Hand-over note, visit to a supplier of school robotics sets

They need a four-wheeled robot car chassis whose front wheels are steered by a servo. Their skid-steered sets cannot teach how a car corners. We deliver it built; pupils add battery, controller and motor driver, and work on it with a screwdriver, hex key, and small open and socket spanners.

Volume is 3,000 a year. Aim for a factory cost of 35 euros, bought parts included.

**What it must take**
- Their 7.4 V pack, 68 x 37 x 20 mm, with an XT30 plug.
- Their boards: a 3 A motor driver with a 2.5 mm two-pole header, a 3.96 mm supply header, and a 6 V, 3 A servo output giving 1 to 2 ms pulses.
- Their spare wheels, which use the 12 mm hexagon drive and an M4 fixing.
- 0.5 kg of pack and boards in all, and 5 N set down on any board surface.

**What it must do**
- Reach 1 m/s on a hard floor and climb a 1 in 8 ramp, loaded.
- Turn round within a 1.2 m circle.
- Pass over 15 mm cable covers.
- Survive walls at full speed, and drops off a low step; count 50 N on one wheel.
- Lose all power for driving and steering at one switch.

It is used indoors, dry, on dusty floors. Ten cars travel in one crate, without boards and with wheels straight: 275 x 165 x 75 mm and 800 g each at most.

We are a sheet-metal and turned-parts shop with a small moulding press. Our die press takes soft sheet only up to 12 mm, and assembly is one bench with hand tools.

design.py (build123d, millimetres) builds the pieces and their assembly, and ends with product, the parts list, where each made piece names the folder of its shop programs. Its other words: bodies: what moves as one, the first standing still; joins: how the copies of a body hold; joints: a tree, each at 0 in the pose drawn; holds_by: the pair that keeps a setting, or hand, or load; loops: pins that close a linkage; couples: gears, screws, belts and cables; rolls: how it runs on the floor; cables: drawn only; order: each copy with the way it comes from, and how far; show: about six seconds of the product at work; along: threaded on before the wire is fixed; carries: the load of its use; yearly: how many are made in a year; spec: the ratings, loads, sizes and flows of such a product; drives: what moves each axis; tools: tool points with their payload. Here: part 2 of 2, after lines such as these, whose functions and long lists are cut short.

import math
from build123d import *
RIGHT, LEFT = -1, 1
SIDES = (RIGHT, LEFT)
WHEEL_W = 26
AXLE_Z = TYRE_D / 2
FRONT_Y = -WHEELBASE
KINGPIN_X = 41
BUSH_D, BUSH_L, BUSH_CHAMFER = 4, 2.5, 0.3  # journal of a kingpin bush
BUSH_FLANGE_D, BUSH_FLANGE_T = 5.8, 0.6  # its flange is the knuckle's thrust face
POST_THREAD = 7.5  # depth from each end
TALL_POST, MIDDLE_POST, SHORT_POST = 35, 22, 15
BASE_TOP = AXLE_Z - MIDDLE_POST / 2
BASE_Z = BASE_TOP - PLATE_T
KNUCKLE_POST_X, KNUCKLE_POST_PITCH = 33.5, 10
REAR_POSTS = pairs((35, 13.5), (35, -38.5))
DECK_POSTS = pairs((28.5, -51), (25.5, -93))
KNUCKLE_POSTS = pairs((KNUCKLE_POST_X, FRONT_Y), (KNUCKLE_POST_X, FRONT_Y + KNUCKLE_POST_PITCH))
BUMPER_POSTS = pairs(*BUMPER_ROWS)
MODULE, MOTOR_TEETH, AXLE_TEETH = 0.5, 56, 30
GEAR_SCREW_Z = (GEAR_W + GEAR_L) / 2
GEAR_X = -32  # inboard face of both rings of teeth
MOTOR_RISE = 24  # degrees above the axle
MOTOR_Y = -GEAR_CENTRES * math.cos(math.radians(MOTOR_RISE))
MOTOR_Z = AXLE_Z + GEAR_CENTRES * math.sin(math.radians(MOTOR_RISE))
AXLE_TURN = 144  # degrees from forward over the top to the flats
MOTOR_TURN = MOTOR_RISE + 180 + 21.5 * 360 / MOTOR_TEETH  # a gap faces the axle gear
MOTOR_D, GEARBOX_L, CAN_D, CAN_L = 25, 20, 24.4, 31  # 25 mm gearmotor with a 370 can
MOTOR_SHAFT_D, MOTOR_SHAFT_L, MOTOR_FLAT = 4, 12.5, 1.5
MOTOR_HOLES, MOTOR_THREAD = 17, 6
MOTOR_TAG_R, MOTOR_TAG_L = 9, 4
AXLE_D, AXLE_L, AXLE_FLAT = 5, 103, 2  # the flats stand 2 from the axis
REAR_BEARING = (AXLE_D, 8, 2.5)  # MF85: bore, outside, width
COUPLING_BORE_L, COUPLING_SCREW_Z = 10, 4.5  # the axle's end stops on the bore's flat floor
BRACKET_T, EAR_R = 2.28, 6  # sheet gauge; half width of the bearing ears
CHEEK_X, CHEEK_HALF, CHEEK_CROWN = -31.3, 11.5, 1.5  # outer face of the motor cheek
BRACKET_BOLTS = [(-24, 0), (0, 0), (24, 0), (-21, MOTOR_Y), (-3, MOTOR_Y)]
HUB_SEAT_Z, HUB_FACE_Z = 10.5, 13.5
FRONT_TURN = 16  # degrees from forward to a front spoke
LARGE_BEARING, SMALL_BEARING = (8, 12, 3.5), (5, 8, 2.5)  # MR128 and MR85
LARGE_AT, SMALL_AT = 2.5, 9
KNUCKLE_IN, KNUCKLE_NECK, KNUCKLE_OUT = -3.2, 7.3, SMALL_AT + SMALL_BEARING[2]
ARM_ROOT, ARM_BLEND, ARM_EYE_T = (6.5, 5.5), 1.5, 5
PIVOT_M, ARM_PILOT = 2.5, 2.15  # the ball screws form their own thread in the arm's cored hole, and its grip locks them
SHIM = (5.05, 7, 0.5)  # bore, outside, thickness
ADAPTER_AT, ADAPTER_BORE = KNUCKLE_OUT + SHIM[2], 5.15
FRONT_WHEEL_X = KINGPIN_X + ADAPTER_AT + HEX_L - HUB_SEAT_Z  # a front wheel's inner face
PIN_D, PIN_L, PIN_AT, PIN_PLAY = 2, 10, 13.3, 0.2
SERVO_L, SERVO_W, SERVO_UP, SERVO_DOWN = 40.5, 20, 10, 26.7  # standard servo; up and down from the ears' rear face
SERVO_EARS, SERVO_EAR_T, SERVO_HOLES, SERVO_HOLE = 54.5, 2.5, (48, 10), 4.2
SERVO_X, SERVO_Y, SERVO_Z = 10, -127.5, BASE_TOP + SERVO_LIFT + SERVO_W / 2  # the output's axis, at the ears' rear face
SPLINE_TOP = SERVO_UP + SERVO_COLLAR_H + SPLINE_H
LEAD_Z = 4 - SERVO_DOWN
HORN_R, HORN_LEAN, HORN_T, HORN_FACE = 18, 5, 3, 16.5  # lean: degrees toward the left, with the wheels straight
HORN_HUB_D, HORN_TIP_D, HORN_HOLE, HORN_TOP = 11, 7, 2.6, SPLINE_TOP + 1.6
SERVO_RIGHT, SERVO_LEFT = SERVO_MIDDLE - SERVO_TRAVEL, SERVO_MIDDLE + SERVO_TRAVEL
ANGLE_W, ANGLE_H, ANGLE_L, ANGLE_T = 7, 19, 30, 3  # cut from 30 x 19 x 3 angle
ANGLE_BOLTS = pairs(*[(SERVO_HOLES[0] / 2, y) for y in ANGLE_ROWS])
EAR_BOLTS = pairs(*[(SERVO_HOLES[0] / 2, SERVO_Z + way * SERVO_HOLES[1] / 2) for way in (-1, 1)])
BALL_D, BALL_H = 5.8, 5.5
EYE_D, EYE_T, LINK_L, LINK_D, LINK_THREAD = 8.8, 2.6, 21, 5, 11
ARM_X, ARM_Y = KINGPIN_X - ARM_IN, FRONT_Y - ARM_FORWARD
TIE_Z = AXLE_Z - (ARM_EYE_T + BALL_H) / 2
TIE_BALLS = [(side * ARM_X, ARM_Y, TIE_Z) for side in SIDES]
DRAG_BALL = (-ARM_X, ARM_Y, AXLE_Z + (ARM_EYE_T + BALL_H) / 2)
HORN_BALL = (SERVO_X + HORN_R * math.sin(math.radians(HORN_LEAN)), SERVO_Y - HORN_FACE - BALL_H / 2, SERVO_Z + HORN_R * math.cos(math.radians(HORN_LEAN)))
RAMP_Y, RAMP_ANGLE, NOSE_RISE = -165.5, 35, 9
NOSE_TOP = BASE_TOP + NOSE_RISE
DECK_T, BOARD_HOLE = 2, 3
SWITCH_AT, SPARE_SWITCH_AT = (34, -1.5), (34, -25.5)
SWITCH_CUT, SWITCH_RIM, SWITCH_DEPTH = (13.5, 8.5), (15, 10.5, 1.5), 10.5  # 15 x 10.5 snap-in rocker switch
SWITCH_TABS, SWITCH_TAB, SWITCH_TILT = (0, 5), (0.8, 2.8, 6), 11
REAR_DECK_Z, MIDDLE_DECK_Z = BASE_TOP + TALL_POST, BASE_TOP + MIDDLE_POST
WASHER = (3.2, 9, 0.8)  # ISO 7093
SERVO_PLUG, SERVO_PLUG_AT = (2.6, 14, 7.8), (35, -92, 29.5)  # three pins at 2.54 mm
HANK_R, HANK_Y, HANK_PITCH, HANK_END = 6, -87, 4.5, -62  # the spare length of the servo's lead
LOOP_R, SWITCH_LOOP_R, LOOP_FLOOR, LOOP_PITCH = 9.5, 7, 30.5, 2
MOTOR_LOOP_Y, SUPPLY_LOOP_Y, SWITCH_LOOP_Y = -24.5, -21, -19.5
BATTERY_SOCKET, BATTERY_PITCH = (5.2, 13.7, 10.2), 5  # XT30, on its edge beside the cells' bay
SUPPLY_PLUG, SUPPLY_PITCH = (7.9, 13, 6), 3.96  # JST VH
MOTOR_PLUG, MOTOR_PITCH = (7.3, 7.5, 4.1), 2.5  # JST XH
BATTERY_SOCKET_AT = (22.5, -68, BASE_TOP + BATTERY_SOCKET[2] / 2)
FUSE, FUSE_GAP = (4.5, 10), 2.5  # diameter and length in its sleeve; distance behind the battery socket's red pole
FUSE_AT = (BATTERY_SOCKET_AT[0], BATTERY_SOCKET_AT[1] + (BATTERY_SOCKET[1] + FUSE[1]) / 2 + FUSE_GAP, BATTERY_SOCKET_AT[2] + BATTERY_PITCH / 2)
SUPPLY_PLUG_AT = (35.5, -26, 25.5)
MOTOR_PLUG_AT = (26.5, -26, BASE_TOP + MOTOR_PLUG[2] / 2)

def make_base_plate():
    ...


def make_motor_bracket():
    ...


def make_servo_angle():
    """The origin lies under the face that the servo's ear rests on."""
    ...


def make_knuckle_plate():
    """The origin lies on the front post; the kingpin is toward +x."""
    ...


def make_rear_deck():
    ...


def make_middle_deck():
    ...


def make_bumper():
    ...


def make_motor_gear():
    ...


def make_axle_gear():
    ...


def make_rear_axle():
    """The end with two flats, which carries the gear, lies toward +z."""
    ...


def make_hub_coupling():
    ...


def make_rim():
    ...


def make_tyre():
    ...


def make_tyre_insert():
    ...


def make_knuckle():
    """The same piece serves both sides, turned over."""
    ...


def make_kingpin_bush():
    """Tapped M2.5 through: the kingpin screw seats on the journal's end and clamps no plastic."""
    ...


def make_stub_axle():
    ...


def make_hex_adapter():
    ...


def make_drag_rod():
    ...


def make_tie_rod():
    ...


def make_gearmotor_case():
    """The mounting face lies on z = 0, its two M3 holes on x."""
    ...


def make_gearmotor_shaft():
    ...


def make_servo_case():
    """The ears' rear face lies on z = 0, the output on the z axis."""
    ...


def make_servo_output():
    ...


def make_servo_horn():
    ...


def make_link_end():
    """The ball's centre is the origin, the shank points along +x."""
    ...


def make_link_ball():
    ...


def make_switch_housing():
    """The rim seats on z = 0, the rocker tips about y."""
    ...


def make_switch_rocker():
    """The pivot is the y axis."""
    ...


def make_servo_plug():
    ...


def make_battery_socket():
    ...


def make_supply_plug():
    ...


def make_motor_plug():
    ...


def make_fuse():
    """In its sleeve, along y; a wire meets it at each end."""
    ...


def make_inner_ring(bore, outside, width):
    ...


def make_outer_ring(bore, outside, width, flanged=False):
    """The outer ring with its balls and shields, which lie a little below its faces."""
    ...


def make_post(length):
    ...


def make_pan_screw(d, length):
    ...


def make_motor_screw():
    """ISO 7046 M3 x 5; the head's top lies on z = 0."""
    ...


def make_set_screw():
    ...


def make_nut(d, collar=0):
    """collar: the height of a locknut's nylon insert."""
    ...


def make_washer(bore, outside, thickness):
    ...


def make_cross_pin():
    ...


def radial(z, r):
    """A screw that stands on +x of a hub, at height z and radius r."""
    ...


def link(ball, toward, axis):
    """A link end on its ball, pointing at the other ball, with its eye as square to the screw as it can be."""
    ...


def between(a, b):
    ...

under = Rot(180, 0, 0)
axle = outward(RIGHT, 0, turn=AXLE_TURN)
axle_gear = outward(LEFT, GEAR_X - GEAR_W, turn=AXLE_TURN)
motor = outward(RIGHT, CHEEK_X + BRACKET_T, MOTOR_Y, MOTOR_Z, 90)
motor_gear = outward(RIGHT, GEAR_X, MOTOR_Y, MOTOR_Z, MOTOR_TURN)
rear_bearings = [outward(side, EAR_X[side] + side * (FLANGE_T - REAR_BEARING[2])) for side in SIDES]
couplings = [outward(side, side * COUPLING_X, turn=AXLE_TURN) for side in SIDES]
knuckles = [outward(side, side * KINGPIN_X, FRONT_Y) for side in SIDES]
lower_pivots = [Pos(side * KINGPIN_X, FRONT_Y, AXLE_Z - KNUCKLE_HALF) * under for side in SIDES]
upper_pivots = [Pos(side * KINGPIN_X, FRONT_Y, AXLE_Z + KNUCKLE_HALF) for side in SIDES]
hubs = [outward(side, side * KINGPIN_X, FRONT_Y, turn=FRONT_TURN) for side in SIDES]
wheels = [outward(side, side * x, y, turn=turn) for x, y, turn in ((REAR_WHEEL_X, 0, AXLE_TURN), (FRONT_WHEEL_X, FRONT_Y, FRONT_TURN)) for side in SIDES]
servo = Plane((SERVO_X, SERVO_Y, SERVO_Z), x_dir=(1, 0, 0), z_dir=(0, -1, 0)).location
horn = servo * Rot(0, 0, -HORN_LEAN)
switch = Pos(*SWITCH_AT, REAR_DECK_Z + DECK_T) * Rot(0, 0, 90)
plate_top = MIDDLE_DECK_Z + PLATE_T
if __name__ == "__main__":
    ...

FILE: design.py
    rim, tyre, insert, knuckle, stub, adapter = make_rim(), make_tyre(), make_tyre_insert(), make_knuckle(), make_stub_axle(), make_hex_adapter()
    coupling, angle, knuckle_plate, end, ball = make_hub_coupling(), make_servo_angle(), make_knuckle_plate(), make_link_end(), make_link_ball()
    tall_post, middle_post, short_post = make_post(TALL_POST), make_post(MIDDLE_POST), make_post(SHORT_POST)
    m3x4, m3x6, m3x8, m4x8, bush = make_pan_screw(3, 4), make_pan_screw(3, 6), make_pan_screw(3, 8), make_pan_screw(4, 8), make_kingpin_bush()
    kingpin, motor_screw, set_screw = make_pan_screw(2.5, 8), make_motor_screw(), make_set_screw()
    nut, ball_nut, wheel_nut, washer, pin = make_nut(3), make_nut(2.5, 0.75), make_nut(4, 1.8), make_washer(*WASHER), make_cross_pin()
    rear_outer, rear_inner = make_outer_ring(*REAR_BEARING, flanged=True), make_inner_ring(*REAR_BEARING)
    large_outer, large_inner = make_outer_ring(*LARGE_BEARING), make_inner_ring(*LARGE_BEARING)
    small_outer, small_inner, shim = make_outer_ring(*SMALL_BEARING), make_inner_ring(*SMALL_BEARING), make_washer(*SHIM)

    assembly = Compound(children=[
        Pos(0, 0, BASE_Z) * make_base_plate(),  # Base plate-1
        Pos(0, 0, BASE_TOP) * make_motor_bracket(),  # Motor bracket-1
        *[Pos(x, y, BASE_Z) * under * m3x8 for x, y in BRACKET_BOLTS],  # Bracket screw
        *[Pos(x, y, BASE_TOP + BRACKET_T) * nut for x, y in BRACKET_BOLTS],  # Bracket nut
        motor * make_gearmotor_case(),  # Gearmotor case-1
        motor * Rot(0, 0, MOTOR_TURN - 90) * make_gearmotor_shaft(),  # Gearmotor shaft-1
        *[motor * Pos(way * MOTOR_HOLES / 2, 0, BRACKET_T) * motor_screw for way in (-1, 1)],  # Motor screw
        motor_gear * make_motor_gear(),  # Motor gear-1
        axle_gear * make_axle_gear(),  # Axle gear-1
        motor_gear * radial(GEAR_SCREW_Z, MOTOR_FLAT + 4) * set_screw,  # Set screw-1
        axle_gear * radial(GEAR_SCREW_Z, AXLE_FLAT + 4) * set_screw,  # Set screw-2
        axle * make_rear_axle(),  # Rear axle-1
        *[place * rear_outer for place in rear_bearings],  # Axle bearing outer ring
        *[place * rear_inner for place in rear_bearings],  # Axle bearing inner ring
        *[place * coupling for place in couplings],  # Hub coupling
        *[place * radial(COUPLING_SCREW_Z, AXLE_FLAT + 4) * m3x4 for place in couplings],  # Coupling screw
        *[place * rim for place in wheels[0::2]],  # Red rim
        *[place * rim for place in wheels[1::2]],  # Blue rim
        *[place * tyre for place in wheels],  # Tyre
        *[place * Pos(0, 0, WHEEL_W / 2) * insert for place in wheels],  # Tyre insert
        *[place * Pos(0, 0, HUB_FACE_Z) * m4x8 for place in wheels[:2]],  # Wheel screw
        *[place * Pos(0, 0, HUB_FACE_Z) * wheel_nut for place in wheels[2:]],  # Wheel nut
        *[place * knuckle for place in knuckles],  # Knuckle
        *[place * Pos(0, 0, LARGE_AT) * large_outer for place in knuckles],  # Large bearing outer ring
        *[place * Pos(0, 0, LARGE_AT) * large_inner for place in knuckles],  # Large bearing inner ring
        *[place * Pos(0, 0, SMALL_AT) * small_outer for place in knuckles],  # Small bearing outer ring
        *[place * Pos(0, 0, SMALL_AT) * small_inner for place in knuckles],  # Small bearing inner ring
        *[place * stub for place in hubs],  # Stub axle
        *[place * Pos(0, 0, KNUCKLE_OUT) * shim for place in hubs],  # Hub shim
        *[place * Location((0, PIN_L / 2, PIN_AT), (90, 0, 0)) * pin for place in hubs],  # Cross pin
        *[place * Pos(0, 0, ADAPTER_AT) * adapter for place in hubs],  # Hex adapter
        Pos(-KNUCKLE_POST_X, FRONT_Y, plate_top) * Rot(0, 180, 0) * knuckle_plate,  # Knuckle plate-1
        Pos(KNUCKLE_POST_X, FRONT_Y, MIDDLE_DECK_Z) * knuckle_plate,  # Knuckle plate-2
        *[place * bush for place in lower_pivots + upper_pivots],  # Kingpin bush
        *[place * Pos(0, 0, BUSH_FLANGE_T + BUSH_L) * kingpin for place in lower_pivots],  # Lower kingpin screw
        *[place * Pos(0, 0, BUSH_FLANGE_T + BUSH_L) * kingpin for place in upper_pivots],  # Upper kingpin screw
        *[Pos(side * SERVO_HOLES[0] / 2, SERVO_Y, BASE_TOP) * angle for side in SIDES],  # Servo angle
        *[Pos(x, y, BASE_Z) * under * m3x8 for x, y in ANGLE_BOLTS],  # Angle screw
        *[Pos(x, y, BASE_TOP + ANGLE_T) * nut for x, y in ANGLE_BOLTS],  # Angle nut
        servo * make_servo_case(),  # Servo case-1
        horn * make_servo_output(),  # Servo output-1
        horn * make_servo_horn(),  # Servo horn-1
        horn * Pos(0, 0, HORN_TOP) * m3x6,  # Horn screw-1
        *[Location((x, SERVO_Y - SERVO_EAR_T, z), (90, 0, 0)) * m3x6 for x, z in EAR_BOLTS],  # Servo screw
        between(HORN_BALL, DRAG_BALL) * make_drag_rod(),  # Drag rod-1
        between(*TIE_BALLS) * make_tie_rod(),  # Tie rod-1
        link(HORN_BALL, DRAG_BALL, (0, 1, 0)) * end,  # Link end-1
        link(DRAG_BALL, HORN_BALL, (0, 0, 1)) * end,  # Link end-2
        link(TIE_BALLS[0], TIE_BALLS[1], (0, 0, 1)) * end,  # Link end-3
        link(TIE_BALLS[1], TIE_BALLS[0], (0, 0, 1)) * end,  # Link end-4
        Location(HORN_BALL, (90, 0, 0)) * ball,  # Link ball-1
        *[Pos(*centre) * ball for centre in (DRAG_BALL, *TIE_BALLS)],  # Link ball
        horn * Pos(0, HORN_R, HORN_FACE + BALL_H) * make_pan_screw(2.5, 12),  # Link screw-1
        Pos(ARM_X, ARM_Y, TIE_Z - BALL_H / 2) * under * make_pan_screw(2.5, 14),  # Short link screw-1
        Pos(-ARM_X, ARM_Y, TIE_Z - BALL_H / 2) * under * make_pan_screw(2.5, 20),  # Long link screw-1
        horn * Pos(0, HORN_R, HORN_FACE - HORN_T) * under * ball_nut,  # Link nut-1
        Pos(*DRAG_BALL) * Pos(0, 0, BALL_H / 2) * ball_nut,  # Link nut-2
        *[Pos(x, y, BASE_TOP) * tall_post for x, y in REAR_POSTS],  # Tall post
        *[Pos(x, y, BASE_TOP) * middle_post for x, y in DECK_POSTS],  # Deck post
        *[Pos(x, y, BASE_TOP) * middle_post for x, y in KNUCKLE_POSTS],  # Knuckle post
        *[Pos(x, y, NOSE_TOP) * Rot(0, 0, 30) * short_post for x, y in BUMPER_POSTS],  # Bumper post
        *[Pos(x, y, BASE_Z) * under * m3x8 for x, y in REAR_POSTS + DECK_POSTS + KNUCKLE_POSTS],  # Post screw
        *[Pos(x, y, BASE_Z + NOSE_RISE) * under * m3x8 for x, y in BUMPER_POSTS],  # Post screw
        *[Pos(x, y, plate_top) * m3x8 for x, y in KNUCKLE_POSTS],  # Plate screw
        Pos(0, 0, REAR_DECK_Z) * make_rear_deck(),  # Rear deck-1
        Pos(0, 0, MIDDLE_DECK_Z) * make_middle_deck(),  # Middle deck-1
        *[Pos(x, y, REAR_DECK_Z + DECK_T) * m3x8 for x, y in REAR_POSTS],  # Deck screw
        *[Pos(x, y, MIDDLE_DECK_Z + DECK_T) * m3x8 for x, y in DECK_POSTS],  # Deck screw
        switch * make_switch_housing(),  # Switch housing-1
        switch * Location((0, 0, SWITCH_RIM[2] / 2), (0, -SWITCH_TILT, 0)) * make_switch_rocker(),  # Switch rocker-1
        Pos(0, 0, NOSE_TOP) * make_bumper(),  # Bumper-1
        *[Pos(x, y, NOSE_TOP + SHORT_POST) * washer for x, y in BUMPER_POSTS],  # Bumper washer
        *[Pos(x, y, NOSE_TOP + SHORT_POST + WASHER[2]) * m3x8 for x, y in BUMPER_POSTS],  # Bumper screw
        Pos(*SERVO_PLUG_AT) * make_servo_plug(),  # Servo plug-1
        Pos(*BATTERY_SOCKET_AT) * make_battery_socket(),  # Battery socket-1
        Pos(*SUPPLY_PLUG_AT) * make_supply_plug(),  # Supply plug-1
        Pos(*MOTOR_PLUG_AT) * Rot(0, 0, 180) * make_motor_plug(),  # Motor plug-1
        Pos(*FUSE_AT) * make_fuse(),  # Fuse-1
    ])


# ================================================================ product
def copies(name, *numbers):
    return [f"{name}-{number}" for number in numbers]


def tapped(start, stop):
    return {"male": False, "d": 3, "pitch": 0.5, "from": start, "to": stop}


def post_entry(length, grams):
    return {"bought": f"hexagon standoff M3 x {length}, female-female, 4.7 across flats, brass", "material": "brass", "finish": "brass", "grams": grams,
            "threads": [tapped([0, 0, 0], [0, 0, POST_THREAD]), tapped([0, 0, length], [0, 0, length - POST_THREAD])]}


def bearing_entries(name, sold_as, outer_grams, inner_grams):
    entry = {"bought": sold_as, "material": "bearing steel", "finish": "steel"}
    return {f"{name} outer ring": {**entry, "grams": outer_grams}, f"{name} inner ring": {**entry, "grams": inner_grams}}


def forming_screw(length, nut=False):
    """Its thread is metric: it forms its own in the steering arm, and beyond the arm it takes a common nut."""
    thread, tip = {"male": True, "d": PIVOT_M}, [0, 0, -length]
    formed = [0, 0, -BALL_H - ARM_EYE_T] if nut else tip
    threads = [{**thread, "pitch": -0.45, "from": [0, 0, 0], "to": formed}]
    if nut:
        threads.append({**thread, "pitch": 0.45, "from": formed, "to": tip})
    return {"bought": f"thread-forming pan head screw DIN 7500 C M2.5 x {length}, cross recess, case-hardened", "material": "steel", "finish": "zinc steel",
            "grams": round(0.25 + 0.03 * length, 1), "threads": threads}


def put(names, way=(0, 0, 1), travel=40):
    return {"put": names, "from": list(way), "travel": travel}


def rings(name, number):
    return [f"{name} outer ring-{number}", f"{name} inner ring-{number}"]


def wire(colour, d, *points):
    return {"d": d, "finish": f"{colour} plastic", "through": [["frame", list(at), list(way)] for at, way in points]}


def pole(plug_at, size, across=0, up=0, end=1):
    """Where a wire enters a plug: at its rear end, or at its front end with end = -1."""
    return plug_at[0] + across, plug_at[1] + end * size[1] / 2, plug_at[2] + up


def loop(x, y, r, first, last, pitch=LOOP_PITCH):
    """Spare wire wound about a cross axis, from x on; first and last count quarter turns from the rear over the top."""
    way = 1 if last > first else -1
    turns = [quarter * math.pi / 2 for quarter in range(first, last + way, way)]
    return [((x + pitch * k / 4, y + r * math.cos(turn), LOOP_FLOOR + r + r * math.sin(turn)), (pitch / (math.tau * r), -way * math.sin(turn), way * math.cos(turn)))
            for k, turn in enumerate(turns)]


def servo_core(colour, place):
    """One core of the servo's flat lead: wound twice round the hank, looped behind it, and led through it into the plug."""
    shift, (x, y, z) = 1.3 * place, SERVO_PLUG_AT
    coil = [((x - HANK_R * math.cos(turn), HANK_Y + HANK_PITCH * turn / math.tau - shift, z - HANK_R * math.sin(turn)), (math.sin(turn), 0.12, -math.cos(turn)))
            for turn in (quarter * math.pi / 2 for quarter in range(1, 9))]
    return wire(colour, 1.2, ((SERVO_L / 2 + 1.5, SERVO_Y - LEAD_Z, SERVO_Z + shift), (1, 0, 0)), ((x - 4.5, y - 3 - shift, z + 1 + shift), (0.1, 1, -0.6)), *coil,
                ((x - 7.5, y + 22, z - 3 + shift), (0, 1, 0)), ((x - 2.5, HANK_END, z - 1 + shift), (1, 0, 0.2)), ((x + 3, y + 23, z + shift), (0, -1, 0)),
                ((x, y + SERVO_PLUG[1] / 2, z + 1.5 * shift), (0, -1, 0)))


BELOW, FRONT, REAR = (0, 0, -1), (0, -1, 0), (0, 1, 0)
ACROSS = {1: (RIGHT, 0, 0), 2: (LEFT, 0, 0)}  # outward from the first and the second copy of a pair
INWARD = {1: ACROSS[2], 2: ACROSS[1]}
RIMS = ("Red rim-1", "Blue rim-1", "Red rim-2", "Blue rim-2")
DRAG_WAY = (Vector(DRAG_BALL) - Vector(HORN_BALL)).normalized()
GEARMOTOR = "spur gear motor 25 mm, 34:1, 370 brushed, 6 to 12 V, 180 rpm at 7.4 V, 0.17 N m rated, 0.75 N m and 2.5 A at stall"
SERVO = "servo MG996R, metal gears, with potentiometer, 4.8 to 7.2 V, 1 N m and 2.5 A at stall"
BALL_LINK = "ball link rod end M3, nylon, with 5.8 mm flanged brass ball"
SWITCH = "snap-in rocker switch KCD11, 1-pole, 6 A to 125 V, 3 A at 250 V"
MOTOR_END_X = CHEEK_X + BRACKET_T + GEARBOX_L + CAN_L + MOTOR_TAG_L
SWITCH_TAB_Z = REAR_DECK_Z + DECK_T - SWITCH_DEPTH - SWITCH_TAB[2] + 1.5  # the solder eyes
FEED_WIRE, MOTOR_WIRE = 1.8, 1.4  # 0.5 and 0.33 mm2


def swung(turn):
    """The way in which a screw stands on a cross axis."""
    return 0, -math.cos(math.radians(turn)), math.sin(math.radians(turn))


def front_wheel(n):
    return [f"Stub axle-{n}", f"Large bearing inner ring-{n}", f"Small bearing inner ring-{n}", f"Hub shim-{n}", f"Cross pin-{n}", f"Hex adapter-{n}",
            RIMS[n + 1], f"Tyre-{n + 2}", f"Tyre insert-{n + 2}", f"Wheel nut-{n}"]


def knuckle_body(n):
    return [f"Knuckle-{n}", f"Large bearing outer ring-{n}", f"Small bearing outer ring-{n}", *copies("Kingpin bush", n, n + 2),
            f"Lower kingpin screw-{n}", f"Upper kingpin screw-{n}"]


product = {
    "name": "Servo-steered robot car chassis",
    "yearly": 3000,
    "pieces": {
        "Base plate": {"folder": "base_plate", "material": "aluminium 5052-H32", "finish": "#1c1c1e paint"},
        "Motor bracket": {"folder": "motor_bracket", "material": "aluminium 5052-H32", "finish": "#1c1c1e paint"},
        "Servo angle": {"folder": "servo_angle", "material": "aluminium 6063-T6", "finish": "#1c1c1e paint"},
        "Knuckle plate": {"folder": "knuckle_plate", "material": "aluminium 5052-H32", "finish": "#1c1c1e paint"},
        "Rear deck": {"folder": "rear_deck", "material": "acrylic", "finish": "#232427 plastic"},
        "Middle deck": {"folder": "middle_deck", "material": "acrylic", "finish": "#232427 plastic"},
        "Bumper": {"folder": "bumper", "material": "foam", "finish": "#38383b foam"},
        "Motor gear": {"folder": "motor_gear", "material": "brass C360", "finish": "brass"},
        "Axle gear": {"folder": "axle_gear", "material": "brass C360", "finish": "brass"},
        "Rear axle": {"folder": "rear_axle", "material": "stainless steel 303", "finish": "stainless steel"},
        "Hub coupling": {"folder": "hub_coupling", "material": "brass C360", "finish": "nickel"},
        "Red rim": {"folder": "rim", "material": "ABS", "finish": "#d8283c paint"},
        "Blue rim": {"folder": "rim", "material": "ABS", "finish": "#6cc8ea paint", "inside": "#bdd2d8 plastic"},
        "Tyre": {"folder": "tyre", "material": "rubber NR", "finish": "#3a3c42 rubber"},
        "Tyre insert": {"folder": "tyre_insert", "material": "foam", "finish": "grey foam"},
        "Knuckle": {"folder": "knuckle", "material": "PA6-GF30", "finish": "black plastic"},
        "Kingpin bush": {"folder": "kingpin_bush", "material": "brass C360", "finish": "brass"},
        "Stub axle": {"folder": "stub_axle", "material": "free-cutting steel 11SMnPb30", "finish": "blackened steel"},
        "Hex adapter": {"folder": "hex_adapter", "material": "PA6-GF30", "finish": "black plastic"},
        "Drag rod": {"folder": "drag_rod", "material": "stainless steel 304", "finish": "stainless steel"},
        "Tie rod": {"folder": "tie_rod", "material": "stainless steel 304", "finish": "stainless steel"},
        "Gearmotor case": {"bought": GEARMOTOR, "material": "steel", "finish": "zinc steel", "grams": 88,
                           "threads": [tapped([way * MOTOR_HOLES / 2, 0, 0], [way * MOTOR_HOLES / 2, 0, -MOTOR_THREAD]) for way in (-1, 1)]},
        "Gearmotor shaft": {"bought": GEARMOTOR, "material": "steel", "finish": "steel", "grams": 2},
        "Servo case": {"bought": SERVO, "material": "pa6, glass-filled", "finish": "black plastic", "grams": 53.8},
        "Servo output": {"bought": SERVO, "material": "brass", "finish": "brass", "grams": 1.2, "threads": [tapped([0, 0, SPLINE_TOP], [0, 0, SPLINE_TOP - 6])]},
        "Servo horn": {"bought": "single-arm servo horn, 25 teeth, glass-filled nylon", "material": "pa6, glass-filled", "finish": "black plastic", "grams": 1},
        "Link end": {"bought": BALL_LINK, "material": "PA6", "finish": "#464c58 plastic", "grams": 0.5,
                     "threads": [tapped([LINK_L, 0, 0], [LINK_L - LINK_THREAD, 0, 0])]},
        "Link ball": {"bought": BALL_LINK, "material": "brass", "finish": "brass", "grams": 0.6},
        "Switch housing": {"bought": SWITCH, "material": "pa66", "finish": "black plastic", "grams": 1.4},
        "Switch rocker": {"bought": SWITCH, "material": "pa66", "finish": "black plastic", "grams": 0.5},
        "Servo plug": {"bought": "servo plug, 3 pins at 2.54 mm, keyed, 3 A", "material": "pa66", "finish": "black plastic", "grams": 0.5},
        "Battery socket": {"bought": "DC power socket XT30 on a supply lead, 2 poles, keyed, 15 A", "material": "pa66", "finish": "black plastic", "grams": 1},
        "Supply plug": {"bought": "plug JST VH, 2 poles at 3.96 mm, keyed, 10 A", "material": "pa66", "finish": "black plastic", "grams": 0.7},
        "Motor plug": {"bought": "plug JST XH, 2 poles at 2.5 mm, keyed, 3 A", "material": "pa66", "finish": "black plastic", "grams": 0.3},
        "Fuse": {"bought": "axial-lead ceramic fuse 3.6 x 10, 6.3 A, time-lag, in a nylon sleeve", "material": "PA6", "finish": "black plastic", "grams": 0.5},
        **bearing_entries("Axle bearing", "flanged ball bearing MF85ZZ, 5 x 8 x 2.5", 0.3, 0.15),
        **bearing_entries("Large bearing", "ball bearing MR128ZZ, 8 x 12 x 3.5", 0.7, 0.4),
        **bearing_entries("Small bearing", "ball bearing MR85ZZ, 5 x 8 x 2.5", 0.25, 0.15),
        "Hub shim": {"bought": "shim ring 5 x 7 x 0.5, steel", "material": "steel", "finish": "steel", "grams": 0.07},
        "Tall post": post_entry(TALL_POST, 5),
        "Deck post": post_entry(MIDDLE_POST, 2.9),
        "Knuckle post": post_entry(MIDDLE_POST, 2.9),
        "Bumper post": post_entry(SHORT_POST, 1.9),
        **{name: {"bought": "ISO7045 M3x8"} for name in ("Bracket screw", "Angle screw", "Post screw", "Plate screw", "Deck screw", "Bumper screw")},
        **{name: {"bought": "ISO4032 M3"} for name in ("Bracket nut", "Angle nut")},
        **{name: {"bought": "ISO7045 M3x6"} for name in ("Servo screw", "Horn screw")},
        "Coupling screw": {"bought": "ISO7045 M3x4"},
        "Wheel screw": {"bought": "ISO7045 M4x8"},
        # A kingpin screw is drawn down on its bush, in the bush's own thread, and turns with it; a patch locks it
        **{name: {"bought": "pan head screw M2.5 x 8, cross recess, with thread lock patch", "material": "steel", "finish": "zinc steel", "grams": 0.5,
                  "threads": [{"male": True, "d": PIVOT_M, "pitch": 0.45, "from": [0, 0, 0], "to": [0, 0, -8]}]} for name in ("Lower kingpin screw", "Upper kingpin screw")},
        "Link screw": {"bought": "ISO7045 M2.5x12"},
        "Short link screw": forming_screw(14),
        "Long link screw": forming_screw(20, nut=True),
        "Motor screw": {"bought": "countersunk cross-recess screw ISO 7046 M3 x 5", "material": "steel", "finish": "zinc steel", "grams": 0.3,
                        "threads": [{"male": True, "d": 3, "pitch": 0.5, "from": [0, 0, -1.65], "to": [0, 0, -5]}]},
        "Set screw": {"bought": "ISO4026 M3x4"},
        "Link nut": {"bought": "ISO10511 M2.5"},
        "Wheel nut": {"bought": "ISO10511 M4"},
        "Cross pin": {"bought": "ISO2338 2x10"},
        "Bumper washer": {"bought": "large or penny washer ISO7093 M3, 9 x 0.8, zinc steel", "material": "steel", "finish": "zinc steel", "grams": 0.35},
    },
    "bodies": {
        "frame": ["Base plate-1"],
        "rear axle": ["Rear axle-1", "Axle gear-1", "Set screw-2", *RIMS[:2],
                      *[copy for name in ("Axle bearing inner ring", "Hub coupling", "Coupling screw", "Tyre", "Tyre insert", "Wheel screw") for copy in copies(name, 1, 2)]],
        "motor shaft": ["Gearmotor shaft-1", "Motor gear-1", "Set screw-1"],
        "horn": ["Servo output-1", "Servo horn-1", "Horn screw-1", "Link ball-1", "Link screw-1", "Link nut-1"],
        "right knuckle": [*knuckle_body(1), "Link ball-2", "Link ball-3", "Long link screw-1", "Link nut-2"],
        "left knuckle": [*knuckle_body(2), "Link ball-4", "Short link screw-1"],
        "right wheel": front_wheel(1),
        "left wheel": front_wheel(2),
        "drag link": ["Drag rod-1", *copies("Link end", 1, 2)],
        "tie rod": ["Tie rod-1", *copies("Link end", 3, 4)],
        "rocker": ["Switch rocker-1"],
    },
    "joins": [
        ["Switch housing-1", "Rear deck-1", "snap"],
        *[[f"Axle bearing outer ring-{n}", "Motor bracket-1", "press"] for n in (1, 2)],
        *[[f"{size} bearing outer ring-{n}", f"Knuckle-{n}", "press"] for size in ("Large", "Small") for n in (1, 2)],
        *[[f"Kingpin bush-{k}", f"Knuckle-{n}", "press"] for n in (1, 2) for k in (n, n + 2)],
        # A tyre is stretched over the rim's lip, and grips by its beads and its squeezed insert
        *[[f"Tyre-{n}", rim_copy, "press"] for n, rim_copy in enumerate(RIMS, 1)],
    ],

    "joints": [
        {"name": "rear axle", "type": "hinge", "on": "frame", "moves": "rear axle", "at": [0, 0, AXLE_Z], "axis": [1, 0, 0]},
        {"name": "motor shaft", "type": "hinge", "on": "frame", "moves": "motor shaft", "at": [GEAR_X, MOTOR_Y, MOTOR_Z], "axis": [1, 0, 0]},
        # The steering has no stops: the controller keeps the servo within its range, and the kingpins follow through the rods.
        {"name": "steering servo", "type": "hinge", "on": "frame", "moves": "horn", "at": [SERVO_X, SERVO_Y - HORN_FACE, SERVO_Z], "axis": [0, 1, 0],
         "range": [SERVO_RIGHT, SERVO_LEFT]},
        {"name": "right kingpin", "type": "hinge", "on": "frame", "moves": "right knuckle", "at": [-KINGPIN_X, FRONT_Y, AXLE_Z], "axis": [0, 0, 1], "range": [-26, 32.5]},
        {"name": "left kingpin", "type": "hinge", "on": "frame", "moves": "left knuckle", "at": [KINGPIN_X, FRONT_Y, AXLE_Z], "axis": [0, 0, 1], "range": [-32.5, 26]},
        {"name": "drag link", "type": "ball", "on": "horn", "moves": "drag link", "at": HORN_BALL, "axis": list(DRAG_WAY)},
        {"name": "tie rod", "type": "ball", "on": "right knuckle", "moves": "tie rod", "at": TIE_BALLS[0], "axis": [1, 0, 0]},
        {"name": "right wheel", "type": "hinge", "on": "right knuckle", "moves": "right wheel", "at": [-FRONT_WHEEL_X, FRONT_Y, AXLE_Z], "axis": [1, 0, 0]},
        {"name": "left wheel", "type": "hinge", "on": "left knuckle", "moves": "left wheel", "at": [FRONT_WHEEL_X, FRONT_Y, AXLE_Z], "axis": [1, 0, 0]},
        {"name": "switch", "type": "hinge", "on": "frame", "moves": "rocker", "at": [*SWITCH_AT, REAR_DECK_Z + DECK_T + SWITCH_RIM[2] / 2], "axis": [-1, 0, 0],
         "range": [0, 2 * SWITCH_TILT], "holds_by": ["Switch housing-1", "Switch rocker-1"]},
    ],
    "loops": [
        {"between": ["drag link", "right knuckle"], "type": "ball", "at": DRAG_BALL, "axis": [0, 0, 1]},
        {"between": ["tie rod", "left knuckle"], "type": "ball", "at": TIE_BALLS[1], "axis": [0, 0, 1]},
    ],
    "couples": [{"follows": "motor shaft", "drive": "rear axle", "ratio": -AXLE_TEETH / MOTOR_TEETH, "between": ["Motor gear-1", "Axle gear-1"]}],
    "drives": [
        {"joint": "rear axle", "by": ["Gearmotor case-1", "Gearmotor shaft-1"], "rated": 0.085, "peak": 0.38, "speed": 2000, "brake": False},
        {"joint": "steering servo", "by": ["Servo case-1", "Servo output-1"], "rated": 0.33, "peak": 1, "speed": 350, "brake": False},
    ],
    "tools": [{"on": "Middle deck-1", "at": [0, -85, MIDDLE_DECK_Z + DECK_T], "payload_kg": 0.5}],
    "carries": [{"on": ["Middle deck-1"], "newtons": 5}, {"on": ["Rear deck-1"], "newtons": 5}],
    "rolls": {"along": list(FRONT), "driven_by": "rear axle",
              "wheels": [["rear axle", "Tyre-1"], ["rear axle", "Tyre-2"], ["right wheel", "Tyre-3"], ["left wheel", "Tyre-4"]]},
    # The kit is sold without cells and boards: each lead ends at a plug of its own kind, so none fits another's place. There is no brake or encoder.
    # Battery rail, 7.4 V, 5 A with both drives stalled, from the builder's pack in the bay under the middle deck: two plain 18 x 65 cells in series
    #   with one protection board, 68 x 37 x 20 at most. Battery socket (15 A), red wire, fuse (6.3 A), red wire, rocker switch (6 A), red wire, supply plug (10 A), black wire,
    #   battery socket; the wires are 0.5 mm2. The supply plug alone feeds the builder's H-bridge, 6 V regulator and controller: the switch cuts them all,
    #   and with them both drives.
    # Motor rail, 7.4 V, 2.5 A at stall (2.8 A on full cells), from the H-bridge: motor plug (3 A), red and black wire of 0.33 mm2, gearmotor.
    # Servo rail, 6 V, 2.5 A at stall, from the regulator: servo plug (3 A), red core plus, brown core minus, orange core the controller's pulses.
    #   The servo's driver board and potentiometer are inside its case.
    "cables": [
        wire("red", FEED_WIRE, (pole(BATTERY_SOCKET_AT, BATTERY_SOCKET, up=BATTERY_PITCH / 2), REAR), (pole(FUSE_AT, FUSE, end=-1), REAR)),
        wire("red", FEED_WIRE, (pole(FUSE_AT, FUSE), REAR), ((28.5, -39, 40), (0.3, 0.5, 1)),
             ((31.5, -32.5, 50), (0.3, 0.4, 1)), ((34.5, -25.5, 57.5), (0.4, 1, 0)), ((37.5, -19, 51), (0.2, 0.4, -1)), ((40, -11, 44), (0.15, 1, -0.15)),
             ((40.8, -2, SWITCH_TAB_Z), REAR), ((SWITCH_AT[0] + SWITCH_TAB[1] / 2, SWITCH_AT[1] + SWITCH_TABS[1], SWITCH_TAB_Z), ACROSS[1])),
        wire("red", FEED_WIRE, ((SWITCH_AT[0], SWITCH_AT[1] + SWITCH_TABS[0] - SWITCH_TAB[0] / 2, SWITCH_TAB_Z), FRONT), ((33.7, -11, 37.5), (0, -0.45, -1)),
             *loop(34, SWITCH_LOOP_Y, SWITCH_LOOP_R, -1, -8), ((38, -12, 32), BELOW), (pole(SUPPLY_PLUG_AT, SUPPLY_PLUG, SUPPLY_PITCH / 2), FRONT)),
        wire("black", FEED_WIRE, (pole(BATTERY_SOCKET_AT, BATTERY_SOCKET, up=-BATTERY_PITCH / 2), REAR), ((21, -40, 24), REAR), ((19.5, -20, 24.5), REAR),
             ((25.5, -14, 27), (1, 0, 0.45)), *loop(31.5, SUPPLY_LOOP_Y, LOOP_R, -1, -4, pitch=0), ((32, -12, 32), (0.1, 0, -1)),
             (pole(SUPPLY_PLUG_AT, SUPPLY_PLUG, -SUPPLY_PITCH / 2), FRONT)),
        wire("red", MOTOR_WIRE, ((MOTOR_END_X - 1.5, MOTOR_Y - MOTOR_TAG_R, MOTOR_Z + 1), (-0.2, 0, 1)), ((23.2, -33.5, 47.5), FRONT), ((23.5, -38.5, 42.5), BELOW),
             *loop(24, MOTOR_LOOP_Y, LOOP_R, 3, 5), ((25.5, -36, 40), BELOW), ((25.2, -36, 30), (0, 0.1, -1)),
             (pole(MOTOR_PLUG_AT, MOTOR_PLUG, -MOTOR_PITCH / 2, end=-1), REAR)),
        wire("black", MOTOR_WIRE, ((MOTOR_END_X, MOTOR_Y + MOTOR_TAG_R, MOTOR_Z), (1, -0.2, 0.2)), ((30.5, -17, 44), (0, -1, 0.4)), ((29.5, -26, 47), (-0.1, -1, 0)),
             *loop(29, MOTOR_LOOP_Y, LOOP_R, 2, 5, -LOOP_PITCH), ((27, -35, 42), BELOW), ((27.7, -35.5, 30), BELOW),
             (pole(MOTOR_PLUG_AT, MOTOR_PLUG, MOTOR_PITCH / 2, end=-1), REAR)),
        servo_core("#f08a24", -1), servo_core("red", 0), servo_core("#5a2c1c", 1),
    ],
    # Set screws, coupling screws, motor screws and plain nuts go on with medium thread lock, which is kept off the acrylic and the rims
    # Torques: wheel nuts and wheel screws 0.3 N m, kingpin screws 0.3 N m, link screws 0.15 N m over what it takes to turn them
    "order": [
        {"put": ["Base plate-1"]},
        put(["Motor bracket-1"]),
        put(copies("Bracket screw", *range(1, 6)), BELOW, 12),
        put(copies("Bracket nut", *range(1, 6)), travel=6),
        *[put(rings("Axle bearing", n), ACROSS[n], 10) for n in (1, 2)],
        put(["Gearmotor case-1", "Gearmotor shaft-1"], ACROSS[2], 80),
        put(copies("Motor screw", 1, 2), ACROSS[1], 20),
        put(["Motor gear-1"], ACROSS[1], 20),
        put(["Set screw-1"], swung(MOTOR_TURN), 8),
        {"put": ["Axle gear-1"], "path": [[1, 0, 0], [25 * part for part in swung(180 + MOTOR_RISE - 30)]]},  # its nose rests in the ear, against the bearing
        {"group": "axle", "steps": [{"put": ["Rear axle-1"]}, put(["Hub coupling-1"], ACROSS[1], 15), put(["Coupling screw-1"], swung(AXLE_TURN), 10)]},
        put(["@axle"], ACROSS[1], 100),  # until the coupling meets the bearing; its screw shows where the flats lie
        put(["Set screw-2"], swung(AXLE_TURN), 10),
        put(["Hub coupling-2"], ACROSS[2], 15),  # home on the axle's end
        put(["Coupling screw-2"], swung(AXLE_TURN), 10),
        {"group": "servo", "steps": [
            {"put": ["Servo case-1", "Servo output-1"]},
            *[put([f"Servo angle-{n}"], ACROSS[n], 12) for n in (1, 2)],
            put(copies("Servo screw", 1, 2, 3, 4), FRONT, 15)]},
        put(["@servo"]),
        *[put(copies("Angle nut", n, n + 2), ACROSS[n], 10) for n in (1, 2)],  # an open spanner holds them from the side
        put(copies("Angle screw", 1, 2, 3, 4), BELOW, 12),
        put(copies("Knuckle post", 1, 2, 3, 4)),
        put(copies("Post screw", 9, 10, 11, 12), BELOW, 12),
        *[step for n in (1, 2) for step in (
            {"group": f"hub {n}", "steps": [
                {"put": [f"Knuckle-{n}"]},
                put([f"Kingpin bush-{n}"], BELOW, 6),
                put([f"Kingpin bush-{n + 2}"], travel=6),
                put(rings("Large bearing", n), INWARD[n], 12),
                put(rings("Small bearing", n), ACROSS[n], 8),
                put([f"Stub axle-{n}"], INWARD[n], 32),
                put([f"Hub shim-{n}"], ACROSS[n], 16),
                put([f"Cross pin-{n}"], swung(FRONT_TURN + 90), 15),
                put([f"Hex adapter-{n}"], ACROSS[n], 16)]},
            put([f"@hub {n}"]),  # the lower bush locates it in the base plate
            put([f"Lower kingpin screw-{n}"], BELOW, 12))],
        put(copies("Knuckle plate", 1, 2)),
        put(copies("Plate screw", 1, 2, 3, 4), travel=12),
        put(copies("Upper kingpin screw", 1, 2), travel=12),
        {"group": "tie rod", "steps": [{"put": ["Tie rod-1"]}, *[put([f"Link end-{n + 2}", f"Link ball-{n + 2}"], ACROSS[n], 12) for n in (1, 2)]]},
        {"put": ["@tie rod"], "path": [[0, -7.5, 0], [0, 0, 30]]},
        put(["Long link screw-1", "Short link screw-1"], BELOW, 24),
        {"group": "drag link", "steps": [
            {"put": ["Drag rod-1"]},
            put(["Link end-1", "Link ball-1"], -DRAG_WAY, 12),
            put(["Link end-2", "Link ball-2"], DRAG_WAY, 12)]},
        put(["Servo horn-1"], FRONT, 6),  # with the servo 11 degrees right of its middle; the drag link's length takes up what is less than a tooth
        put(["Horn screw-1"], FRONT, 10),
        put(["@drag link"]),
        put(["Link screw-1"], FRONT, 15),
        {"put": ["Link nut-1"], "path": [[0, 5, 0], [0, 0, 20]]},
        put(["Link nut-2"], travel=10),
        put(["Motor plug-1"], ACROSS[2]),  # its wires are soldered to the motor's tags here
        put(["Servo plug-1", "Battery socket-1", "Fuse-1", "Supply plug-1"]),  # they hang on their leads
        put([*copies("Tall post", 1, 2, 3, 4), *copies("Deck post", 1, 2, 3, 4), *copies("Bumper post", 1, 2, 3, 4)]),
        put(copies("Post screw", *range(1, 9), *range(13, 17)), BELOW, 12),
        put(["Middle deck-1"]),
        put(["Rear deck-1"]),
        put(copies("Deck screw", *range(1, 9)), travel=12),
        put(["Switch housing-1", "Switch rocker-1"], travel=20),  # its wires are drawn up through the cut-out and soldered on first
        put(["Bumper-1"]),
        put(copies("Bumper washer", 1, 2, 3, 4), travel=10),
        put(copies("Bumper screw", 1, 2, 3, 4), travel=12),
        *[step for n, rim_copy in enumerate(RIMS, 1) for step in (
            {"group": f"tyre {n}", "steps": [{"put": [f"Tyre-{n}"]}, put([f"Tyre insert-{n}"], ACROSS[2 - n % 2], 26)]},  # the foam is folded in through a bead
            {"group": f"wheel {n}", "steps": [{"put": [rim_copy]}, put([f"@tyre {n}"], ACROSS[2 - n % 2], 30)]},  # stretched over the round outer lip
            put([f"@wheel {n}"], ACROSS[2 - n % 2], 25))],
        *[put([f"Wheel screw-{n}", f"Wheel nut-{n}"], ACROSS[n], 25) for n in (1, 2)],
    ],
    "show": [
        {"move": {"switch": 2 * SWITCH_TILT}, "seconds": 0.4},
        {"move": {"rear axle": 360}, "seconds": 1.3},
        {"move": {"steering servo": SERVO_LEFT, "rear axle": 540}, "seconds": 1.1},
        {"move": {"steering servo": SERVO_RIGHT, "rear axle": 800}, "seconds": 1.5},
        {"move": {"steering servo": 0, "rear axle": 900}, "seconds": 0.7},
        {"move": {"rear axle": 0}, "seconds": 1.5},
    ],
    "spec": {"size": [248, 146, 70], "grams": 680, "volts": 7.4},
}
